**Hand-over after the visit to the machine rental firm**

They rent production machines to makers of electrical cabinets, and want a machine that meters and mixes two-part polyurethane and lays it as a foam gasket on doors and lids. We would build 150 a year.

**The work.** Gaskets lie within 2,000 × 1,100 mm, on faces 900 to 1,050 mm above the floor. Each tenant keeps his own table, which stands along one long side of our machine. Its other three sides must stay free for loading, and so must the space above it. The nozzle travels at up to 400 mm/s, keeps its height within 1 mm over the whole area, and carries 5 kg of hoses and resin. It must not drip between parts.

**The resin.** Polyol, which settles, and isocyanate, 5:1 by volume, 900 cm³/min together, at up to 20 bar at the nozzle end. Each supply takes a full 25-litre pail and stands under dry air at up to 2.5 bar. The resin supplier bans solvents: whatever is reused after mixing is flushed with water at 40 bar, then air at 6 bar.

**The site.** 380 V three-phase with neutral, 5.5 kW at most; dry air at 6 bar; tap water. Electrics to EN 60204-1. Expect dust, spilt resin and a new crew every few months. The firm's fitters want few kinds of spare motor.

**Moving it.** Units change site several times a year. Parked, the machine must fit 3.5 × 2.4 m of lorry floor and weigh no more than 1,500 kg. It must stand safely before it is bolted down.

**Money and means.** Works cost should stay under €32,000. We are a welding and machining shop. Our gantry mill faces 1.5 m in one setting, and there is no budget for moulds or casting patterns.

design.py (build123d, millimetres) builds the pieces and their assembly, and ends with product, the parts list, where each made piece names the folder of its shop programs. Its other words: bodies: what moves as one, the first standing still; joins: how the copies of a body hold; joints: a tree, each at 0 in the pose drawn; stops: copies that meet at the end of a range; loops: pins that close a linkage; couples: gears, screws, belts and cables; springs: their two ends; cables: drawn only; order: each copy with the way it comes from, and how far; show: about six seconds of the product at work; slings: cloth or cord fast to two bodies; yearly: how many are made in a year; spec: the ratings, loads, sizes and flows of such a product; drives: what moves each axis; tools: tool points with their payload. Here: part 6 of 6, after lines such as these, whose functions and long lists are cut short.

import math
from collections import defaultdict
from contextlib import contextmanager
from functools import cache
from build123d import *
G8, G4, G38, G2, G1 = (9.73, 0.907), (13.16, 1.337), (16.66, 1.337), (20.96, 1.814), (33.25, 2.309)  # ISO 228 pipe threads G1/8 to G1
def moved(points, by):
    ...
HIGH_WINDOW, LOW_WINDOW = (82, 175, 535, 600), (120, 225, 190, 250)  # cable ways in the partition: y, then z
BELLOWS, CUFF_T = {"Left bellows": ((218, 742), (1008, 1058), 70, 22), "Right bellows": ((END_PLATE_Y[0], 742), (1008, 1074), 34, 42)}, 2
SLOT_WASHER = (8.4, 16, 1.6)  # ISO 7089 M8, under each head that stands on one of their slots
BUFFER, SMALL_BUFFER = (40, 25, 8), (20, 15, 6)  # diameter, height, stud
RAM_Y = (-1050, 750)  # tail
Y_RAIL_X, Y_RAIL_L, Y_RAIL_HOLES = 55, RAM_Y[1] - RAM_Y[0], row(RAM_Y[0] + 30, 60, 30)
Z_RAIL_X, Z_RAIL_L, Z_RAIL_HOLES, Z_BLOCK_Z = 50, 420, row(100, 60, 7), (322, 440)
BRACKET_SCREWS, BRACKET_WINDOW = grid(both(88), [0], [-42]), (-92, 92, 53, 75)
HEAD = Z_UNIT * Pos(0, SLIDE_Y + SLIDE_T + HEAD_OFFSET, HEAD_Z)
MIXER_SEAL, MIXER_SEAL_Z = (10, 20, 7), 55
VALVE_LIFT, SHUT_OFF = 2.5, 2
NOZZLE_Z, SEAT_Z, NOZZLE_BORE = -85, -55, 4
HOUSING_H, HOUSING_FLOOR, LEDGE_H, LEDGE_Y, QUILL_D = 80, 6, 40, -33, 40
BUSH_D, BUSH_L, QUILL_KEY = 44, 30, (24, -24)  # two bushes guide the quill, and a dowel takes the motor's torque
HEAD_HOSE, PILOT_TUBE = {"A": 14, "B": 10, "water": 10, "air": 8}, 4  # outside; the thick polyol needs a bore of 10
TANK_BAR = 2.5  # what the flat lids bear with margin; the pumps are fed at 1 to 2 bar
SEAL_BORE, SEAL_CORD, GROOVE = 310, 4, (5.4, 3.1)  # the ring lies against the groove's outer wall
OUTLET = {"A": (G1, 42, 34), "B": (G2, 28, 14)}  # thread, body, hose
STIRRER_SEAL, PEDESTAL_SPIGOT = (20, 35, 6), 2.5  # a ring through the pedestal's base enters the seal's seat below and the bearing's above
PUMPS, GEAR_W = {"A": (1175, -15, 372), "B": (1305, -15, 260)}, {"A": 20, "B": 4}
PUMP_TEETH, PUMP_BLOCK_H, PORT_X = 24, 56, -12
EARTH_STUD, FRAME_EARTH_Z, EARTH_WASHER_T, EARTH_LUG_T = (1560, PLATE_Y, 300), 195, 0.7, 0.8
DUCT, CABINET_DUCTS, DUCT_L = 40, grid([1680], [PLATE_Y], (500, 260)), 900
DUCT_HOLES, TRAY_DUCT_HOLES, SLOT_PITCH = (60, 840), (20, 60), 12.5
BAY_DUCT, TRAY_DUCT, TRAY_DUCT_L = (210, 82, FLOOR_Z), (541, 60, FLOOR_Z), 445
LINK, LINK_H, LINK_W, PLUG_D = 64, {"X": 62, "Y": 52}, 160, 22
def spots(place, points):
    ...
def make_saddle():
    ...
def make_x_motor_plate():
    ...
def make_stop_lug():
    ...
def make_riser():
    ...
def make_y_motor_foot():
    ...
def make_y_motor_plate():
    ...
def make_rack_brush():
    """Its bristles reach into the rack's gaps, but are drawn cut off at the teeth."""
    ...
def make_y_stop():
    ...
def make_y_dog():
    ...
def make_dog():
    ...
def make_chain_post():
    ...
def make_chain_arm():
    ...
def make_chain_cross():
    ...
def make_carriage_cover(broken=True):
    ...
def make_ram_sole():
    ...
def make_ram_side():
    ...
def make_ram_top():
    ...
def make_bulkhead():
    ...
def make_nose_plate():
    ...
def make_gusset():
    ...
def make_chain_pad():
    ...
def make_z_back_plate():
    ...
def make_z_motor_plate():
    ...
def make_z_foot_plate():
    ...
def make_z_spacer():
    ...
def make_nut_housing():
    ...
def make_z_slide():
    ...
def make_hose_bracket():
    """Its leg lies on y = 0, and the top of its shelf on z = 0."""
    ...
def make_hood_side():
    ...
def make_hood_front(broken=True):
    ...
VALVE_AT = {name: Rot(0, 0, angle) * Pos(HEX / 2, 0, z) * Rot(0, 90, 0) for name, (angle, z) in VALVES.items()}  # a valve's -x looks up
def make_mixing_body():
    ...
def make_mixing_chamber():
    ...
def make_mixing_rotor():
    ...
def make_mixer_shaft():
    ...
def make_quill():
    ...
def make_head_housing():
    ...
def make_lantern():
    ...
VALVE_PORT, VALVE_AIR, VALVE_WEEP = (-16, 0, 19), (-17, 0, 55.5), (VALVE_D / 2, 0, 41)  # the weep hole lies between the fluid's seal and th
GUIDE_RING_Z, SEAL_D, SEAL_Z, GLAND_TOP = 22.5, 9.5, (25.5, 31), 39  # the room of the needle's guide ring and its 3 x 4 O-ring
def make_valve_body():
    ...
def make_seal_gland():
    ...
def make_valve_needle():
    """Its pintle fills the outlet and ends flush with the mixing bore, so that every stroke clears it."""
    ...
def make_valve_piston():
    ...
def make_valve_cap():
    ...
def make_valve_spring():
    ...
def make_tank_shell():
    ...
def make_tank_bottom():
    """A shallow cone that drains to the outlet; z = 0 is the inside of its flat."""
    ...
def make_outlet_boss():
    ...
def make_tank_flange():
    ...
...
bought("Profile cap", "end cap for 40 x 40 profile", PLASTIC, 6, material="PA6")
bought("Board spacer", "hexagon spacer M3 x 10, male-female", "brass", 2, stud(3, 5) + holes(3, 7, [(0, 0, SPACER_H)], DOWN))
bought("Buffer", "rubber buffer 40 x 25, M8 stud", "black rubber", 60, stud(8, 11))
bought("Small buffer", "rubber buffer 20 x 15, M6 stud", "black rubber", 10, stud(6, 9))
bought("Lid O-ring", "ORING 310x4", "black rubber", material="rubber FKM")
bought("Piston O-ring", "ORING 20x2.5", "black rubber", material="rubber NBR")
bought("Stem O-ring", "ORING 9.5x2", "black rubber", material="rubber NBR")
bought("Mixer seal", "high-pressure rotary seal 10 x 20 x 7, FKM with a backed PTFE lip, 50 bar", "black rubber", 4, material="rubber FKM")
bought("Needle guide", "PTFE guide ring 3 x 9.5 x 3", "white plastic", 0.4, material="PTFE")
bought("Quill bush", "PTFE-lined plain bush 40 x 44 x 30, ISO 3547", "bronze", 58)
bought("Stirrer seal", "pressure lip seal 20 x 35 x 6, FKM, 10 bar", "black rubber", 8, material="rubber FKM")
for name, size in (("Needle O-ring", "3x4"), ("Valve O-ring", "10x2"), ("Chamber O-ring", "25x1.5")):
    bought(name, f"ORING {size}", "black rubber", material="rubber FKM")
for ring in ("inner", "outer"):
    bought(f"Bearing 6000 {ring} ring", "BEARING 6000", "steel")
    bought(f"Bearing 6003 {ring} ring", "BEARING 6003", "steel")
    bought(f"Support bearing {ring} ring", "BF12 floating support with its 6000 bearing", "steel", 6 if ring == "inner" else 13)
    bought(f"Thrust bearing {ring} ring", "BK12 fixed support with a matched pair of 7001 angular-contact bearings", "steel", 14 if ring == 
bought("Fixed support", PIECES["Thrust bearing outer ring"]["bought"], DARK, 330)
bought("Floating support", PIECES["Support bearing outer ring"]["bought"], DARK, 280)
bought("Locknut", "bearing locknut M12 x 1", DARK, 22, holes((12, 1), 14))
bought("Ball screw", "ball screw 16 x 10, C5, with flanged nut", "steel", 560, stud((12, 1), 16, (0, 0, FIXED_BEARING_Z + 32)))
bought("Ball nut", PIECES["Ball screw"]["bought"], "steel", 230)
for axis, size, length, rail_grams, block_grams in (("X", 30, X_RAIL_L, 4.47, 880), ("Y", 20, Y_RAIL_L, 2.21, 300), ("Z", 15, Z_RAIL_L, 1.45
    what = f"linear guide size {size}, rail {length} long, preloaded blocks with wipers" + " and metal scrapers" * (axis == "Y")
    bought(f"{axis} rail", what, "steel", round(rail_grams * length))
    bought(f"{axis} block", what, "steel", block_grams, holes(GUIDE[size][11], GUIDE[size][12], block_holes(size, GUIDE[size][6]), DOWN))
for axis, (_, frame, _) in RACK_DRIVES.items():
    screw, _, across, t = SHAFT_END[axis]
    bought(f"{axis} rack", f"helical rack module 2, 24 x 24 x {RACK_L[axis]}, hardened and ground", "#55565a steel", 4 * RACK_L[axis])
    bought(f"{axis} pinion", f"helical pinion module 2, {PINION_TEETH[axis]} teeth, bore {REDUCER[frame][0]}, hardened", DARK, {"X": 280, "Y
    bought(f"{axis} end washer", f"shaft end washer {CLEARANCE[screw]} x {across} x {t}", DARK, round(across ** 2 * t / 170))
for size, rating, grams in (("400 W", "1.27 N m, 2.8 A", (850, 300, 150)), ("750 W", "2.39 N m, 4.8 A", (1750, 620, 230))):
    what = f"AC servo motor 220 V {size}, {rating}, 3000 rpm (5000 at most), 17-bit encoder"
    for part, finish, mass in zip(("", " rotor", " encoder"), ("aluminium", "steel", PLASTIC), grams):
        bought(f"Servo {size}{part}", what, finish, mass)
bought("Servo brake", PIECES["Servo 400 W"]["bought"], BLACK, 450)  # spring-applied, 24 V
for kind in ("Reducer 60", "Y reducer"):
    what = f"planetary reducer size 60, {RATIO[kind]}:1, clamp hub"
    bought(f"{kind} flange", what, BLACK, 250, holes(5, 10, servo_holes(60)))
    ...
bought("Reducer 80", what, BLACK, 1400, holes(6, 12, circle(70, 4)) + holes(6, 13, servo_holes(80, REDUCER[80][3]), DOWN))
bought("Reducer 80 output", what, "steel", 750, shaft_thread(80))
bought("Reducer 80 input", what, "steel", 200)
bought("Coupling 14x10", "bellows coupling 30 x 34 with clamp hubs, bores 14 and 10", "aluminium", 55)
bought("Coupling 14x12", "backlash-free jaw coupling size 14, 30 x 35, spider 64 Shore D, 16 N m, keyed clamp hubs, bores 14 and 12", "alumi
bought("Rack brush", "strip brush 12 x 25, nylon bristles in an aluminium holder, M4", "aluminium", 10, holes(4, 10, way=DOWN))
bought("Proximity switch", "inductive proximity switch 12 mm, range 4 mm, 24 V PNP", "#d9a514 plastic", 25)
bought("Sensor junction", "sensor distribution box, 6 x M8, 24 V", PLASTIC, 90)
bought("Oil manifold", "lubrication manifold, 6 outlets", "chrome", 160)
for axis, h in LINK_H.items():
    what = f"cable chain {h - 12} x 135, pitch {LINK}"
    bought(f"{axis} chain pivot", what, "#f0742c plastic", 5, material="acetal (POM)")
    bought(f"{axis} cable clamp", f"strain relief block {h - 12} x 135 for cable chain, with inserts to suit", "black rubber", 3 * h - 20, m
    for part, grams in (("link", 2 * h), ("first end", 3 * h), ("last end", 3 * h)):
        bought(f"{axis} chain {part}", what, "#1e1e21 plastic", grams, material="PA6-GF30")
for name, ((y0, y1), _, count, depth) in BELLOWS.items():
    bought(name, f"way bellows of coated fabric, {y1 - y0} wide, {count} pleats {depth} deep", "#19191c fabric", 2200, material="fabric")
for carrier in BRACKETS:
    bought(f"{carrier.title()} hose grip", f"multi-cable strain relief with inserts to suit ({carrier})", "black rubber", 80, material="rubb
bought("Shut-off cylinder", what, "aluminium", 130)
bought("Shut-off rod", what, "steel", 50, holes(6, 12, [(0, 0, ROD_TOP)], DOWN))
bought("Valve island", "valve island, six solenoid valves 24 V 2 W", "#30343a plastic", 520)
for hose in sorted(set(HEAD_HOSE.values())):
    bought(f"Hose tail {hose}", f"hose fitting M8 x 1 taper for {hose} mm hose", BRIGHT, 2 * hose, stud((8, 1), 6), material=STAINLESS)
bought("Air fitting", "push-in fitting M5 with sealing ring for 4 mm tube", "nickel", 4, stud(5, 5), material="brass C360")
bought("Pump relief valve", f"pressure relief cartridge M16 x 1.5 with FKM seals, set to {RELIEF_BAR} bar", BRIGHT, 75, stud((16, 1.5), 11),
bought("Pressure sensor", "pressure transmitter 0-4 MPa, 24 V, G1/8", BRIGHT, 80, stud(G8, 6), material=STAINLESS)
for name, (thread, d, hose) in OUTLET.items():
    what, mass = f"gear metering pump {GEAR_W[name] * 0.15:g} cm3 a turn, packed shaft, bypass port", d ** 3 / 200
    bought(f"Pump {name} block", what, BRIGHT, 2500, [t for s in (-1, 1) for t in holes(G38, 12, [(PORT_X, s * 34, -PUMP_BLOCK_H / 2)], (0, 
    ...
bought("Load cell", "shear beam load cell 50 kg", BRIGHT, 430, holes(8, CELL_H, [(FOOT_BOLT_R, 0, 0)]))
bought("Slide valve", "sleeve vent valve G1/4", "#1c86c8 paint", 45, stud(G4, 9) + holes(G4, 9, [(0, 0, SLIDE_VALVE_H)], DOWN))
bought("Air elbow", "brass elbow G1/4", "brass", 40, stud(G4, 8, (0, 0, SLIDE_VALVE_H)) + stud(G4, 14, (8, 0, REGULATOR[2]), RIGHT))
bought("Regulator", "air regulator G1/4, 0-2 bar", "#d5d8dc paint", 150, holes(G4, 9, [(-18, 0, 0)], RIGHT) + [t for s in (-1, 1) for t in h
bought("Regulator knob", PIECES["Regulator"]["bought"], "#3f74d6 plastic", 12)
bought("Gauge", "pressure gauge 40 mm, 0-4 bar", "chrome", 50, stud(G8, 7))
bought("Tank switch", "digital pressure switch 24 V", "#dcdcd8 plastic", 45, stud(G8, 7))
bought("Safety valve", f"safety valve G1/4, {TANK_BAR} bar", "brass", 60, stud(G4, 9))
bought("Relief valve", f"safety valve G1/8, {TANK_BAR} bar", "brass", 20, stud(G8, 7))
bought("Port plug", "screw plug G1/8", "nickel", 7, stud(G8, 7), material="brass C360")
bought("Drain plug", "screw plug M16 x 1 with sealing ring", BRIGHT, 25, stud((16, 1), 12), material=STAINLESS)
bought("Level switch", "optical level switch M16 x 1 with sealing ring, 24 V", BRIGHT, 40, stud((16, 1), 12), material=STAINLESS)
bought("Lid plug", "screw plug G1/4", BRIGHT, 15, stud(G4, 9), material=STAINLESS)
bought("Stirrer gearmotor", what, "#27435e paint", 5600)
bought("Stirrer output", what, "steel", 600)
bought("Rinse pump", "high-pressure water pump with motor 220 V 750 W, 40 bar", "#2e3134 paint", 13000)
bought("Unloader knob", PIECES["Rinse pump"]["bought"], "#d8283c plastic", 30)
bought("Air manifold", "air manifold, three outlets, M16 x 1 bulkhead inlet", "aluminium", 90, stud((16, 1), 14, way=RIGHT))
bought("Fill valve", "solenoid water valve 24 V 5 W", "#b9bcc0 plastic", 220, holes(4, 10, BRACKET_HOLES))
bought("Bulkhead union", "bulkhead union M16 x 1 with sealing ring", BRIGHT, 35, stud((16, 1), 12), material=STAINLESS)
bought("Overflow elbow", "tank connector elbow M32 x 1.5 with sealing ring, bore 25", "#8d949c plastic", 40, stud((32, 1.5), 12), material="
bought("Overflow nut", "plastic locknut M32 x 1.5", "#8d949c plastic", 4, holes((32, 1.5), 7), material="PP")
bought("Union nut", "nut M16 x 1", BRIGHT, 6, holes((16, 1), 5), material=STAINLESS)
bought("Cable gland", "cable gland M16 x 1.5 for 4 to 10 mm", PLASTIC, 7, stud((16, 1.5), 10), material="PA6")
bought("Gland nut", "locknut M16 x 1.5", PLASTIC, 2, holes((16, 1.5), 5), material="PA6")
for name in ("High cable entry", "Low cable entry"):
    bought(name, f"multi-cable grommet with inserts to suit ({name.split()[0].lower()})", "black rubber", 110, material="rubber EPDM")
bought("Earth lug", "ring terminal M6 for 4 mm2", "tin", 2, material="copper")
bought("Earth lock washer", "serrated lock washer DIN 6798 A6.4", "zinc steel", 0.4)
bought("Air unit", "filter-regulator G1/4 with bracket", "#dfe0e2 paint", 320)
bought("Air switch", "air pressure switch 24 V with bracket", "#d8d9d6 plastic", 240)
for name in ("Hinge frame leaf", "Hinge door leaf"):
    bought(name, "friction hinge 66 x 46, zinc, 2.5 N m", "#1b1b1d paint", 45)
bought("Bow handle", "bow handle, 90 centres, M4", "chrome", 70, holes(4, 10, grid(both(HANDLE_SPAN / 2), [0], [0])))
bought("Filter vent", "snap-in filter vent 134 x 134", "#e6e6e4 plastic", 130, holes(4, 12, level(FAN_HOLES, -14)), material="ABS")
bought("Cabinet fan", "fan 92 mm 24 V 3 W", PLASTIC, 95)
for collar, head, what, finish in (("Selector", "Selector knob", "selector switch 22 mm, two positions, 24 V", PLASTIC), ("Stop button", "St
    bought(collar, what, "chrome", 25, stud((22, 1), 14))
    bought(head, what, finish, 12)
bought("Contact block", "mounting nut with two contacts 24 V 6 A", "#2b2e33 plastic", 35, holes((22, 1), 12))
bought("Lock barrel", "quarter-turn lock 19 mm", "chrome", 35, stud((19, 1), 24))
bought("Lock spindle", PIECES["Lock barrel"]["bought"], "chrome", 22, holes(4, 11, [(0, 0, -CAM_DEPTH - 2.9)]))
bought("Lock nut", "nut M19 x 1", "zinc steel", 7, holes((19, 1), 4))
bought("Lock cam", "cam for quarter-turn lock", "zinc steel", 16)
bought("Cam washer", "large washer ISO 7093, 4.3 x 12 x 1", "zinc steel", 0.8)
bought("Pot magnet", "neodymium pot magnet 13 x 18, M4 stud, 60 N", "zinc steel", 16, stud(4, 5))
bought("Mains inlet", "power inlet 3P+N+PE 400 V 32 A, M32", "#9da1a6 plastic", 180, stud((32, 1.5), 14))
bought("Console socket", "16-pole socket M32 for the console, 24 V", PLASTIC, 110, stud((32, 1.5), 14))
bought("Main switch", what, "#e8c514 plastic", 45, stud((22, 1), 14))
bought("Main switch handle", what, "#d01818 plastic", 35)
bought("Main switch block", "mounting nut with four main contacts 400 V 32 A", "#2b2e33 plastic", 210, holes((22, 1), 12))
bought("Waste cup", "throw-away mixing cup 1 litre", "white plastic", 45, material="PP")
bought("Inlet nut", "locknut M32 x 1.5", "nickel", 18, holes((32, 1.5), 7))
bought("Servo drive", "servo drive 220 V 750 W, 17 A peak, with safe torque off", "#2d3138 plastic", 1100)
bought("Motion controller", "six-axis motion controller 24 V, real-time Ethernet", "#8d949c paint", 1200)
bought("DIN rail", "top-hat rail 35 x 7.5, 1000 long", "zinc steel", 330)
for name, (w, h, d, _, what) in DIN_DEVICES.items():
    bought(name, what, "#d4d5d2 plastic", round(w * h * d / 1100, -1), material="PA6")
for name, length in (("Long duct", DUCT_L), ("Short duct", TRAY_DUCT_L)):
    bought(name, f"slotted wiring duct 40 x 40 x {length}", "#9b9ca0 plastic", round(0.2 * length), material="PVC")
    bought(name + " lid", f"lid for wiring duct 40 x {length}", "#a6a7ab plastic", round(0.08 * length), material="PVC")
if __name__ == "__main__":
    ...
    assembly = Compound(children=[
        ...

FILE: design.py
        *[at * make_cap_screw(8, 16) for at in AT["Screw M8x16"]],  # Screw M8x16
        *[at * make_oiler() for at in AT["Oil manifold"]],  # Oil manifold
        *[at * make_button_screw(4, 10) for at in AT["Button screw M4x10"]],  # Button screw M4x10
        *[at * make_saddle() for at in AT["Saddle"]],  # Saddle
        *[at * make_stop_lug() for at in AT["Stop lug"]],  # Stop lug
        *[at * make_sensor() for at in AT["Proximity switch"]],  # Proximity switch
        *[at * make_cap_screw(3, 12) for at in AT["Screw M3x12"]],  # Screw M3x12
        *[at * make_junction() for at in AT["Sensor junction"]],  # Sensor junction
        *[at * make_cap_screw(4, 12) for at in AT["Screw M4x12"]],  # Screw M4x12
        *[at * make_x_motor_plate() for at in AT["X motor plate"]],  # X motor plate
        *[at * make_cap_screw(8, 30) for at in AT["Screw M8x30"]],  # Screw M8x30
        *[at * make_large_reducer() for at in AT["Reducer 80"]],  # Reducer 80
        *[at * make_reducer_output(80) for at in AT["Reducer 80 output"]],  # Reducer 80 output
        *[at * make_reducer_input(80) for at in AT["Reducer 80 input"]],  # Reducer 80 input
        *[at * make_cap_screw(6, 20) for at in AT["Screw M6x20"]],  # Screw M6x20
        *[at * make_pinion("X") for at in AT["X pinion"]],  # X pinion
        *[at * make_ring(*SLOT_WASHER) for at in AT["Washer M8"]],  # Washer M8
        *[at * make_end_washer("X") for at in AT["X end washer"]],  # X end washer
        *[at * make_servo(80) for at in AT["Servo 750 W"]],  # Servo 750 W
        *[at * make_servo_rotor(80) for at in AT["Servo 750 W rotor"]],  # Servo 750 W rotor
        *[at * make_encoder(80) for at in AT["Servo 750 W encoder"]],  # Servo 750 W encoder
        *[at * make_chain_post() for at in AT["Chain post"]],  # Chain post
        *[at * make_cap_screw(8, 20) for at in AT["Screw M8x20"]],  # Screw M8x20
        *[at * make_dowel() for at in AT["Dowel"]],  # Dowel
        *[at * make_riser() for at in AT["Riser"]],  # Riser
        *[at * make_guide_block(20) for at in AT["Y block"]],  # Y block
        *[at * make_cap_screw(5, 16) for at in AT["Screw M5x16"]],  # Screw M5x16
        *[at * make_y_stop() for at in AT["Y stop"]],  # Y stop
        *[at * make_cap_screw(8, 50) for at in AT["Screw M8x50"]],  # Screw M8x50
        *[at * make_buffer(*SMALL_BUFFER) for at in AT["Small buffer"]],  # Small buffer
        *[at * make_ram_sole() for at in AT["Ram sole"]],  # Ram sole
        *[at * make_bulkhead() for at in AT["Bulkhead"]],  # Bulkhead
        *[at * make_ram_side() for at in AT["Ram side"]],  # Ram side
        *[at * make_ram_top() for at in AT["Ram top"]],  # Ram top
        *[at * make_nose_plate() for at in AT["Nose plate"]],  # Nose plate
        *[at * make_gusset() for at in AT["Gusset"]],  # Gusset
        *[at * make_chain_pad() for at in AT["Chain pad"]],  # Chain pad
        *[at * make_rail(20, Y_RAIL_L, tuple(y - RAM_Y[0] for y in Y_RAIL_HOLES)) for at in AT["Y rail"]],  # Y rail
        *[at * make_rack("Y") for at in AT["Y rack"]],  # Y rack
        *[at * make_y_dog() for at in AT["Y dog"]],  # Y dog
        *[at * make_dog() for at in AT["Dog"]],  # Dog
        *[at * make_cap_screw(5, 30) for at in AT["Screw M5x30"]],  # Screw M5x30
        *[at * make_y_motor_plate() for at in AT["Y motor plate"]],  # Y motor plate
        *[at * make_rack_brush() for at in AT["Rack brush"]],  # Rack brush
        *[at * make_reducer_flange() for at in AT["Y reducer flange"]],  # Y reducer flange
        *[at * make_ring(46, 60, RING_Z[1] - RING_Z[0]) for at in AT["Y reducer ring"]],  # Y reducer ring
        *[at * make_reducer_adapter() for at in AT["Y reducer adapter"]],  # Y reducer adapter
        *[at * make_reducer_output(60) for at in AT["Y reducer output"]],  # Y reducer output
        *[at * make_reducer_input(60) for at in AT["Y reducer input"]],  # Y reducer input
        *[at * make_reducer_flange() for at in AT["Reducer 60 flange"]],  # Reducer 60 flange
        *[at * make_ring(46, 60, RING_Z[1] - RING_Z[0]) for at in AT["Reducer 60 ring"]],  # Reducer 60 ring
        *[at * make_reducer_adapter() for at in AT["Reducer 60 adapter"]],  # Reducer 60 adapter
        *[at * make_reducer_output(60) for at in AT["Reducer 60 output"]],  # Reducer 60 output
        *[at * make_reducer_input(60) for at in AT["Reducer 60 input"]],  # Reducer 60 input
        *[at * make_pinion("Y") for at in AT["Y pinion"]],  # Y pinion
        *[at * make_end_washer("Y") for at in AT["Y end washer"]],  # Y end washer
        *[at * make_servo(60) for at in AT["Servo 400 W"]],  # Servo 400 W
        *[at * make_servo_rotor(60) for at in AT["Servo 400 W rotor"]],  # Servo 400 W rotor
        *[at * make_encoder(60) for at in AT["Servo 400 W encoder"]],  # Servo 400 W encoder
        *[at * make_y_motor_foot() for at in AT["Y motor foot"]],  # Y motor foot
        *[at * make_cap_screw(8, 80) for at in AT["Screw M8x80"]],  # Screw M8x80
        *[at * make_z_back_plate() for at in AT["Z back plate"]],  # Z back plate
        *[at * make_rail(15, Z_RAIL_L, tuple(z - z_rail_start for z in Z_RAIL_HOLES)) for at in AT["Z rail"]],  # Z rail
        *[at * make_cap_screw(4, 16) for at in AT["Screw M4x16"]],  # Screw M4x16
        *[at * make_guide_block(15) for at in AT["Z block"]],  # Z block
        *[at * make_ball_screw() for at in AT["Ball screw"]],  # Ball screw
        *[at * make_ball_nut() for at in AT["Ball nut"]],  # Ball nut
        *[at * make_nut_housing() for at in AT["Nut housing"]],  # Nut housing
        *[at * make_cap_screw(5, 20) for at in AT["Screw M5x20"]],  # Screw M5x20
        *[at * make_fixed_support() for at in AT["Fixed support"]],  # Fixed support
        *[at * make_bearing_ring(12, 28, 16, False) for at in AT["Thrust bearing outer ring"]],  # Thrust bearing outer ring
        *[at * make_bearing_ring(12, 28, 16, True) for at in AT["Thrust bearing inner ring"]],  # Thrust bearing inner ring
        *[at * make_locknut() for at in AT["Locknut"]],  # Locknut
        *[at * make_bearing_ring(10, 26, 8, True) for at in AT["Support bearing inner ring"]],  # Support bearing inner ring
        *[at * make_floating_support() for at in AT["Floating support"]],  # Floating support
        *[at * make_bearing_ring(10, 26, 8, False) for at in AT["Support bearing outer ring"]],  # Support bearing outer ring
        *[at * make_coupling(10) for at in AT["Coupling 14x10"]],  # Coupling 14x10
        *[at * make_cap_screw(5, 45) for at in AT["Screw M5x45"]],  # Screw M5x45
        *[at * make_z_spacer() for at in AT["Z spacer"]],  # Z spacer
        *[at * make_z_slide() for at in AT["Z slide"]],  # Z slide
        *[at * make_head_housing() for at in AT["Head housing"]],  # Head housing
        *[at * make_ring(QUILL_D, BUSH_D, BUSH_L) for at in AT["Quill bush"]],  # Quill bush
        *[at * make_cap_screw(4, 30) for at in AT["Screw M4x30"]],  # Screw M4x30
        *[at * make_z_foot_plate() for at in AT["Z foot plate"]],  # Z foot plate
        *[at * make_z_motor_plate() for at in AT["Z motor plate"]],  # Z motor plate
        *[at * make_brake() for at in AT["Servo brake"]],  # Servo brake
        *[at * make_cylinder() for at in AT["Shut-off cylinder"]],  # Shut-off cylinder
        *[at * make_cylinder_rod() for at in AT["Shut-off rod"]],  # Shut-off rod
        *[at * make_cap_screw(5, 40) for at in AT["Screw M5x40"]],  # Screw M5x40
        *[at * make_mixer_shaft() for at in AT["Mixer shaft"]],  # Mixer shaft
        *[at * make_bearing_ring(10, 26, 8, True) for at in AT["Bearing 6000 inner ring"]],  # Bearing 6000 inner ring
        *[at * make_bearing_ring(10, 26, 8, False) for at in AT["Bearing 6000 outer ring"]],  # Bearing 6000 outer ring
        *[at * make_quill() for at in AT["Quill"]],  # Quill
        *[at * make_lantern() for at in AT["Lantern"]],  # Lantern
        *[at * make_valve_island() for at in AT["Valve island"]],  # Valve island
        *[at * make_hose_bracket() for at in AT["Hose bracket"]],  # Hose bracket
        *[at * make_cable_entry(BRACKET_WINDOW, "Ram hose grip") for at in AT["Ram hose grip"]],  # Ram hose grip
        *[at * make_cable_entry(BRACKET_WINDOW, "Slide hose grip") for at in AT["Slide hose grip"]],  # Slide hose grip
        *[at * make_mixing_body() for at in AT["Mixing body"]],  # Mixing body
        *[at * make_lip_seal(*MIXER_SEAL) for at in AT["Mixer seal"]],  # Mixer seal
        *[at * make_cap_screw(6, 80) for at in AT["Screw M6x80"]],  # Screw M6x80
        *[at * make_mixing_rotor() for at in AT["Mixing rotor"]],  # Mixing rotor
        *[at * make_mixing_chamber() for at in AT["Mixing chamber"]],  # Mixing chamber
        *[at * make_o_ring(25, 1.5) for at in AT["Chamber O-ring"]],  # Chamber O-ring
        *[at * make_valve_body() for at in AT["Valve body"]],  # Valve body
        *[at * make_o_ring(10, 2) for at in AT["Valve O-ring"]],  # Valve O-ring
        *[at * make_ring(3.05, SEAL_D - 0.05, SEAL_Z[0] - GUIDE_RING_Z) for at in AT["Needle guide"]],  # Needle guide
        *[at * make_o_ring(3, 4) for at in AT["Needle O-ring"]],  # Needle O-ring
        *[at * make_seal_gland() for at in AT["Seal gland"]],  # Seal gland
        *[at * make_valve_needle() for at in AT["Valve needle"]],  # Valve needle
        *[at * make_valve_piston() for at in AT["Valve piston"]],  # Valve piston
        *[at * make_o_ring(20, 2.5) for at in AT["Piston O-ring"]],  # Piston O-ring
        *[at * make_o_ring(9.5, 2) for at in AT["Stem O-ring"]],  # Stem O-ring
        *[at * make_valve_spring() for at in AT["Valve spring"]],  # Valve spring
        *[at * make_valve_cap() for at in AT["Valve cap"]],  # Valve cap
        *[at * make_set_screw(5, 30) for at in AT["Set screw M5x30"]],  # Set screw M5x30
        *[at * make_nut(5) for at in AT["Nut M5"]],  # Nut M5
        *[at * make_hose_tail(8, 6, 14) for at in AT["Hose tail 14"]],  # Hose tail 14
        *[at * make_hose_tail(5, 5, PILOT_TUBE) for at in AT["Air fitting"]],  # Air fitting
        *[at * make_hose_tail(8, 6, 10) for at in AT["Hose tail 10"]],  # Hose tail 10
        *[at * make_hose_tail(8, 6, 8) for at in AT["Hose tail 8"]],  # Hose tail 8
        *[at * make_hood_front() for at in AT["Hood front"]],  # Hood front
        *[at * make_hood_side() for at in AT["Hood side"]],  # Hood side
        *[at * make_chain_arm() for at in AT["Chain arm"]],  # Chain arm
        *[at * make_t_nut() for at in AT["T-nut"]],  # T-nut
        *[at * make_profile_cap() for at in AT["Profile cap"]],  # Profile cap
        *[at * make_chain_cross() for at in AT["Chain cross"]],  # Chain cross
        *[at * make_cap_screw(8, 60) for at in AT["Screw M8x60"]],  # Screw M8x60
        *[at * make_carriage_cover() for at in AT["Carriage cover"]],  # Carriage cover
        *[at * make_button_screw(5, 12) for at in AT["Button screw M5x12"]],  # Button screw M5x12
        *[at * make_chain_end(LINK_H["X"], -1) for at in AT["X chain first end"]],  # X chain first end
        *[at * make_chain_pivot() for at in AT["X chain pivot"]],  # X chain pivot
        *[at * make_button_screw(5, 10) for at in AT["Button screw M5x10"]],  # Button screw M5x10
        *[at * make_chain_link(LINK_H["X"]) for at in AT["X chain link"]],  # X chain link
        *[at * make_cable_clamp("X") for at in AT["X cable clamp"]],  # X cable clamp
        *[at * make_chain_end(LINK_H["X"], 1) for at in AT["X chain last end"]],  # X chain last end
        *[at * make_chain_end(LINK_H["Y"], -1) for at in AT["Y chain first end"]],  # Y chain first end
        *[at * make_chain_pivot() for at in AT["Y chain pivot"]],  # Y chain pivot
        *[at * make_chain_link(LINK_H["Y"]) for at in AT["Y chain link"]],  # Y chain link
        *[at * make_cable_clamp("Y") for at in AT["Y cable clamp"]],  # Y cable clamp
        *[at * make_chain_end(LINK_H["Y"], 1) for at in AT["Y chain last end"]],  # Y chain last end
        *[at * make_left_bellows() for at in AT["Left bellows"]],  # Left bellows
        *[at * make_right_bellows() for at in AT["Right bellows"]],  # Right bellows
        *[at * make_panel_collar(False) for at in AT["Stop button"]],  # Stop button
        *[at * make_mushroom() for at in AT["Stop mushroom"]],  # Stop mushroom
        *[at * make_contact_block() for at in AT["Contact block"]],  # Contact block
        *[at * make_main_switch() for at in AT["Main switch"]],  # Main switch
        *[at * make_main_switch_handle() for at in AT["Main switch handle"]],  # Main switch handle
        *[at * make_main_switch_block() for at in AT["Main switch block"]],  # Main switch block
        *[at * make_waste_cup() for at in AT["Waste cup"]],  # Waste cup
        *[at * make_bulkhead_union() for at in AT["Bulkhead union"]],  # Bulkhead union
        *[at * make_thin_nut(16, 20, 5) for at in AT["Union nut"]],  # Union nut
        *[at * make_inlet(5, 4) for at in AT["Mains inlet"]],  # Mains inlet
        *[at * make_thin_nut(32, 41, 7) for at in AT["Inlet nut"]],  # Inlet nut
        *[at * make_inlet(16, 1.6) for at in AT["Console socket"]],  # Console socket
        *[at * make_air_manifold() for at in AT["Air manifold"]],  # Air manifold
        *[at * make_cable_gland() for at in AT["Cable gland"]],  # Cable gland
        *[at * make_thin_nut(16, 20, 5) for at in AT["Gland nut"]],  # Gland nut
        *[at * make_cable_entry(HIGH_WINDOW, "High cable entry") for at in AT["High cable entry"]],  # High cable entry
        *[at * make_cable_entry(LOW_WINDOW, "Low cable entry") for at in AT["Low cable entry"]],  # Low cable entry
        *[at * make_rinse_tank() for at in AT["Rinse tank"]],  # Rinse tank
        *[at * make_rinse_end() for at in AT["Rinse tank end"]],  # Rinse tank end
        *[at * make_rinse_inlet_end() for at in AT["Rinse inlet end"]],  # Rinse inlet end
        *[at * make_level_switch() for at in AT["Level switch"]],  # Level switch
        *[at * make_plug(16, 12) for at in AT["Drain plug"]],  # Drain plug
        *[at * make_overflow_elbow() for at in AT["Overflow elbow"]],  # Overflow elbow
        *[at * make_thin_nut(32, 41, 7) for at in AT["Overflow nut"]],  # Overflow nut
        *[at * make_cap_screw(6, 12) for at in AT["Screw M6x12"]],  # Screw M6x12
        *[at * make_rinse_lid() for at in AT["Rinse tank lid"]],  # Rinse tank lid
        *[at * make_bow_handle() for at in AT["Bow handle"]],  # Bow handle
        *[at * make_rinse_pump() for at in AT["Rinse pump"]],  # Rinse pump
        *[at * make_unloader_knob() for at in AT["Unloader knob"]],  # Unloader knob
        *[at * make_cap_screw(6, 16) for at in AT["Screw M6x16"]],  # Screw M6x16
        *[at * make_nut(6) for at in AT["Nut M6"]],  # Nut M6
        *[at * make_fill_valve() for at in AT["Fill valve"]],  # Fill valve
        *[at * make_duct(DUCT_L, DUCT_HOLES) for at in AT["Long duct"]],  # Long duct
        *[at * make_button_screw(4, 6) for at in AT["Button screw M4x6"]],  # Button screw M4x6
        *[at * make_duct_lid(DUCT_L) for at in AT["Long duct lid"]],  # Long duct lid
        *[at * make_duct(TRAY_DUCT_L, TRAY_DUCT_HOLES) for at in AT["Short duct"]],  # Short duct
        *[at * make_duct_lid(TRAY_DUCT_L) for at in AT["Short duct lid"]],  # Short duct lid
        *[at * make_pump_bracket() for at in AT["Pump bracket"]],  # Pump bracket
        *[at * make_jaw_coupling() for at in AT["Coupling 14x12"]],  # Coupling 14x12
        *[at * make_pump_gear(GEAR_W["A"], PUMP_BLOCK_H + PUMP_SHAFT_TOP, keyed=True) for at in AT["Pump A drive gear"]],  # Pump A drive gear
        *[at * make_pump_gear(GEAR_W["A"], 12) for at in AT["Pump A idler gear"]],  # Pump A idler gear
        *[at * make_pump_block() for at in AT["Pump A block"]],  # Pump A block
        *[at * make_ring(12, 20, 16) for at in AT["Pump A packing"]],  # Pump A packing
        *[at * make_gear_plate(GEAR_W["A"]) for at in AT["Pump A gear plate"]],  # Pump A gear plate
        *[at * make_pump_cover() for at in AT["Pump A cover"]],  # Pump A cover
        *[at * make_cap_screw(5, 65) for at in AT["Screw M5x65"]],  # Screw M5x65
        *[at * make_pressure_tee(HEAD_HOSE["A"]) for at in AT["Outlet tee A"]],  # Outlet tee A
        *[at * make_pump_relief() for at in AT["Pump relief valve"]],  # Pump relief valve
        *[at * make_hose_tail(G38[0], 10, OUTLET["A"][2]) for at in AT["Suction tail A"]],  # Suction tail A
        *[at * make_pressure_sensor() for at in AT["Pressure sensor"]],  # Pressure sensor
        *[at * make_pump_gear(GEAR_W["B"], PUMP_BLOCK_H + PUMP_SHAFT_TOP, keyed=True) for at in AT["Pump B drive gear"]],  # Pump B drive gear
        *[at * make_pump_gear(GEAR_W["B"], 12) for at in AT["Pump B idler gear"]],  # Pump B idler gear
        *[at * make_pump_block() for at in AT["Pump B block"]],  # Pump B block
        *[at * make_ring(12, 20, 16) for at in AT["Pump B packing"]],  # Pump B packing
        *[at * make_gear_plate(GEAR_W["B"]) for at in AT["Pump B gear plate"]],  # Pump B gear plate
        *[at * make_pump_cover() for at in AT["Pump B cover"]],  # Pump B cover
        *[at * make_pressure_tee(HEAD_HOSE["B"]) for at in AT["Outlet tee B"]],  # Outlet tee B
        *[at * make_hose_tail(G38[0], 10, OUTLET["B"][2]) for at in AT["Suction tail B"]],  # Suction tail B
        *[at * make_load_cell() for at in AT["Load cell"]],  # Load cell
        *[at * make_cap_screw(6, 30) for at in AT["Screw M6x30"]],  # Screw M6x30
        *[at * make_tank_shell() for at in AT["Tank shell"]],  # Tank shell
        *[at * make_tank_bottom() for at in AT["Tank bottom"]],  # Tank bottom
        *[at * make_outlet_boss() for at in AT["Outlet boss"]],  # Outlet boss
        *[at * make_tank_flange() for at in AT["Tank flange"]],  # Tank flange
        *[at * make_tank_leg() for at in AT["Tank leg"]],  # Tank leg
        *[at * make_leg_cap() for at in AT["Leg cap"]],  # Leg cap
        *[at * make_tank_foot() for at in AT["Tank foot"]],  # Tank foot
        *[at * make_outlet_elbow("A") for at in AT["Outlet elbow A"]],  # Outlet elbow A
        *[at * make_ball_valve("A") for at in AT["Ball valve A"]],  # Ball valve A
        *[at * make_valve_lever("A") for at in AT["Valve lever A"]],  # Valve lever A
        *[at * make_strainer("A") for at in AT["Strainer A"]],  # Strainer A
        *[at * make_hose_elbow("A") for at in AT["Hose elbow A"]],  # Hose elbow A
        *[at * make_nut(8) for at in AT["Nut M8"]],  # Nut M8
        *[at * make_hex_screw(8, 40) for at in AT["Foot bolt"]],  # Foot bolt
        *[at * make_o_ring(SEAL_BORE, SEAL_CORD) for at in AT["Lid O-ring"]],  # Lid O-ring
        *[at * make_lid_a() for at in AT["Lid A"]],  # Lid A
        *[at * make_lip_seal(*STIRRER_SEAL) for at in AT["Stirrer seal"]],  # Stirrer seal
        *[at * make_pedestal() for at in AT["Pedestal"]],  # Pedestal
        *[at * make_bearing_ring(17, 35, 10, True) for at in AT["Bearing 6003 inner ring"]],  # Bearing 6003 inner ring
        *[at * make_bearing_ring(17, 35, 10, False) for at in AT["Bearing 6003 outer ring"]],  # Bearing 6003 outer ring
        *[at * make_pedestal_base() for at in AT["Pedestal base"]],  # Pedestal base
        *[at * make_centring_ring() for at in AT["Centring ring"]],  # Centring ring
        *[at * make_cap_screw(5, 12) for at in AT["Screw M5x12"]],  # Screw M5x12
        *[at * make_stirrer_shaft() for at in AT["Stirrer shaft"]],  # Stirrer shaft
        *[at * make_e_clip() for at in AT["E-clip"]],  # E-clip
        *[at * make_pedestal_top() for at in AT["Pedestal top"]],  # Pedestal top
        *[at * make_key() for at in AT["Key"]],  # Key
        *[at * make_gearmotor() for at in AT["Stirrer gearmotor"]],  # Stirrer gearmotor
        *[at * make_gearmotor_output() for at in AT["Stirrer output"]],  # Stirrer output
        *[at * make_paddle() for at in AT["Paddle"]],  # Paddle
        *[at * make_ring(10.5, 20, 2) for at in AT["Washer M10"]],  # Washer M10
        *[at * make_cap_screw(10, 25) for at in AT["Screw M10x25"]],  # Screw M10x25
        *[at * make_safety_valve() for at in AT["Safety valve"]],  # Safety valve
        *[at * make_plug(G1[0], 12) for at in AT["Filling plug A"]],  # Filling plug A
        *[at * make_slide_valve() for at in AT["Slide valve"]],  # Slide valve
        *[at * make_air_elbow() for at in AT["Air elbow"]],  # Air elbow
        *[at * make_regulator() for at in AT["Regulator"]],  # Regulator
        *[at * make_regulator_knob() for at in AT["Regulator knob"]],  # Regulator knob
        *[at * make_plug(G8[0], 7) for at in AT["Port plug"]],  # Port plug
        *[at * make_tank_switch() for at in AT["Tank switch"]],  # Tank switch
        *[at * make_outlet_elbow("B") for at in AT["Outlet elbow B"]],  # Outlet elbow B
        *[at * make_ball_valve("B") for at in AT["Ball valve B"]],  # Ball valve B
        *[at * make_valve_lever("B") for at in AT["Valve lever B"]],  # Valve lever B
        *[at * make_strainer("B") for at in AT["Strainer B"]],  # Strainer B
        *[at * make_hose_elbow("B") for at in AT["Hose elbow B"]],  # Hose elbow B
        *[at * make_lid_b() for at in AT["Lid B"]],  # Lid B
        *[at * make_lid_handle() for at in AT["Lid handle"]],  # Lid handle
        *[at * make_plug(G4[0], 9) for at in AT["Lid plug"]],  # Lid plug
        *[at * make_plug(G2[0], 12) for at in AT["Filling plug B"]],  # Filling plug B

        *[at * make_gauge() for at in AT["Gauge"]],  # Gauge
        *[at * make_relief_valve() for at in AT["Relief valve"]],  # Relief valve
        *[at * make_ring(6.4, 11, EARTH_WASHER_T) for at in AT["Earth lock washer"]],  # Earth lock washer
        *[at * make_earth_lug() for at in AT["Earth lug"]],  # Earth lug
        *[at * make_backplate() for at in AT["Backplate"]],  # Backplate
        *[at * make_cap_screw(8, 12) for at in AT["Screw M8x12"]],  # Screw M8x12
        *[at * make_servo_drive() for at in AT["Servo drive"]],  # Servo drive
        *[at * make_controller() for at in AT["Motion controller"]],  # Motion controller
        *[at * make_button_screw(4, 8) for at in AT["Button screw M4x8"]],  # Button screw M4x8
        *[at * make_board_spacer() for at in AT["Board spacer"]],  # Board spacer
        *[at * make_valve_board() for at in AT["Valve board"]],  # Valve board
        *[at * make_cap_screw(3, 6) for at in AT["Screw M3x6"]],  # Screw M3x6
        *[at * make_din_rail() for at in AT["DIN rail"]],  # DIN rail
        *[at * make_din_device(*DIN_DEVICES["Earth block"][:4]) for at in AT["Earth block"]],  # Earth block
        *[at * make_din_device(*DIN_DEVICES["Terminal strip"][:4]) for at in AT["Terminal strip"]],  # Terminal strip
        *[at * make_din_device(*DIN_DEVICES["Circuit breaker"][:4]) for at in AT["Circuit breaker"]],  # Circuit breaker
        *[at * make_din_device(*DIN_DEVICES["Mains filter"][:4]) for at in AT["Mains filter"]],  # Mains filter
        *[at * make_din_device(*DIN_DEVICES["Contactor"][:4]) for at in AT["Contactor"]],  # Contactor
        *[at * make_din_device(*DIN_DEVICES["Safety relay"][:4]) for at in AT["Safety relay"]],  # Safety relay
        *[at * make_din_device(*DIN_DEVICES["Power supply"][:4]) for at in AT["Power supply"]],  # Power supply
        *[at * make_din_device(*DIN_DEVICES["Stirrer starter"][:4]) for at in AT["Stirrer starter"]],  # Stirrer starter
        *[at * make_din_device(*DIN_DEVICES["Run capacitor"][:4]) for at in AT["Run capacitor"]],  # Run capacitor
        *[at * make_din_device(*DIN_DEVICES["Motor starter"][:4]) for at in AT["Motor starter"]],  # Motor starter
        *[at * make_din_device(*DIN_DEVICES["Weighing module"][:4]) for at in AT["Weighing module"]],  # Weighing module
        *[at * make_air_unit() for at in AT["Air unit"]],  # Air unit
        *[at * make_air_switch() for at in AT["Air switch"]],  # Air switch
        *[at * make_pot_magnet() for at in AT["Pot magnet"]],  # Pot magnet
        *[at * make_right_door() for at in AT["Right door"]],  # Right door
        *[at * make_hinge_bar() for at in AT["Hinge bar"]],  # Hinge bar
        *[at * make_hinge_frame_leaf() for at in AT["Hinge frame leaf"]],  # Hinge frame leaf
        *[at * make_hinge_door_leaf() for at in AT["Hinge door leaf"]],  # Hinge door leaf
        *[at * make_filter_vent() for at in AT["Filter vent"]],  # Filter vent
        *[at * make_lock_barrel() for at in AT["Lock barrel"]],  # Lock barrel
        *[at * make_lock_spindle() for at in AT["Lock spindle"]],  # Lock spindle
        *[at * make_thin_nut(19, 24, 4) for at in AT["Lock nut"]],  # Lock nut
        *[at * make_lock_cam() for at in AT["Lock cam"]],  # Lock cam
        *[at * make_ring(4.3, 12, 1) for at in AT["Cam washer"]],  # Cam washer
        *[at * make_left_door() for at in AT["Left door"]],  # Left door
        *[at * make_door_lip() for at in AT["Door lip"]],  # Door lip
        *[at * make_fan() for at in AT["Cabinet fan"]],  # Cabinet fan
        *[at * make_cap_screw(4, 35) for at in AT["Screw M4x35"]],  # Screw M4x35
        *[at * make_panel_collar(True) for at in AT["Selector"]],  # Selector
        *[at * make_selector_knob() for at in AT["Selector knob"]],  # Selector knob
    ])

product = {
    "name": "Two-component foam-gasket dispensing machine",
    "yearly": 150,
    "pieces": PIECES, "bodies": dict(BODIES), "joins": JOINS, "joints": JOINTS, "stops": STOPS, "loops": LOOPS, "couples": COUPLES, "drives": DRIVES, "springs": SPRINGS,
    "slings": [[name + "-1", "base", "carriage"] for name in BELLOWS],
    "tools": [{"on": "Mixing chamber-1", "at": spots(HEAD, [(0, 0, NOZZLE_Z)])[0], "payload_kg": 5}],  # hoses and resin, on top of the head
    "cables": CABLES,
    "order": STEPS[0],
    "show": show(),
    "spec": {"grams": 1280000, "volts": 380, "watts": 5500,
             "loads": [{"in": f"Tank shell-{k}", "bar": TANK_BAR} for k in (1, 2)],
             "flows": [{"of": medium, "bar": bar, "in": spots(HEAD * VALVE_AT[name], moved([VALVE_PORT], (6, 0, 0)))[0], "out": spots(HEAD, [(0, 0, NOZZLE_Z + 1)])[0],
                        "open": {f"valve {name}": VALVE_LIFT}, "shut": {f"valve {name}": 0}, "bore": 0.8}
                       for name, medium, bar in (("A", "polyol", 20), ("B", "isocyanate", 20), ("water", "water", 40), ("air", "air", 6))]},
}
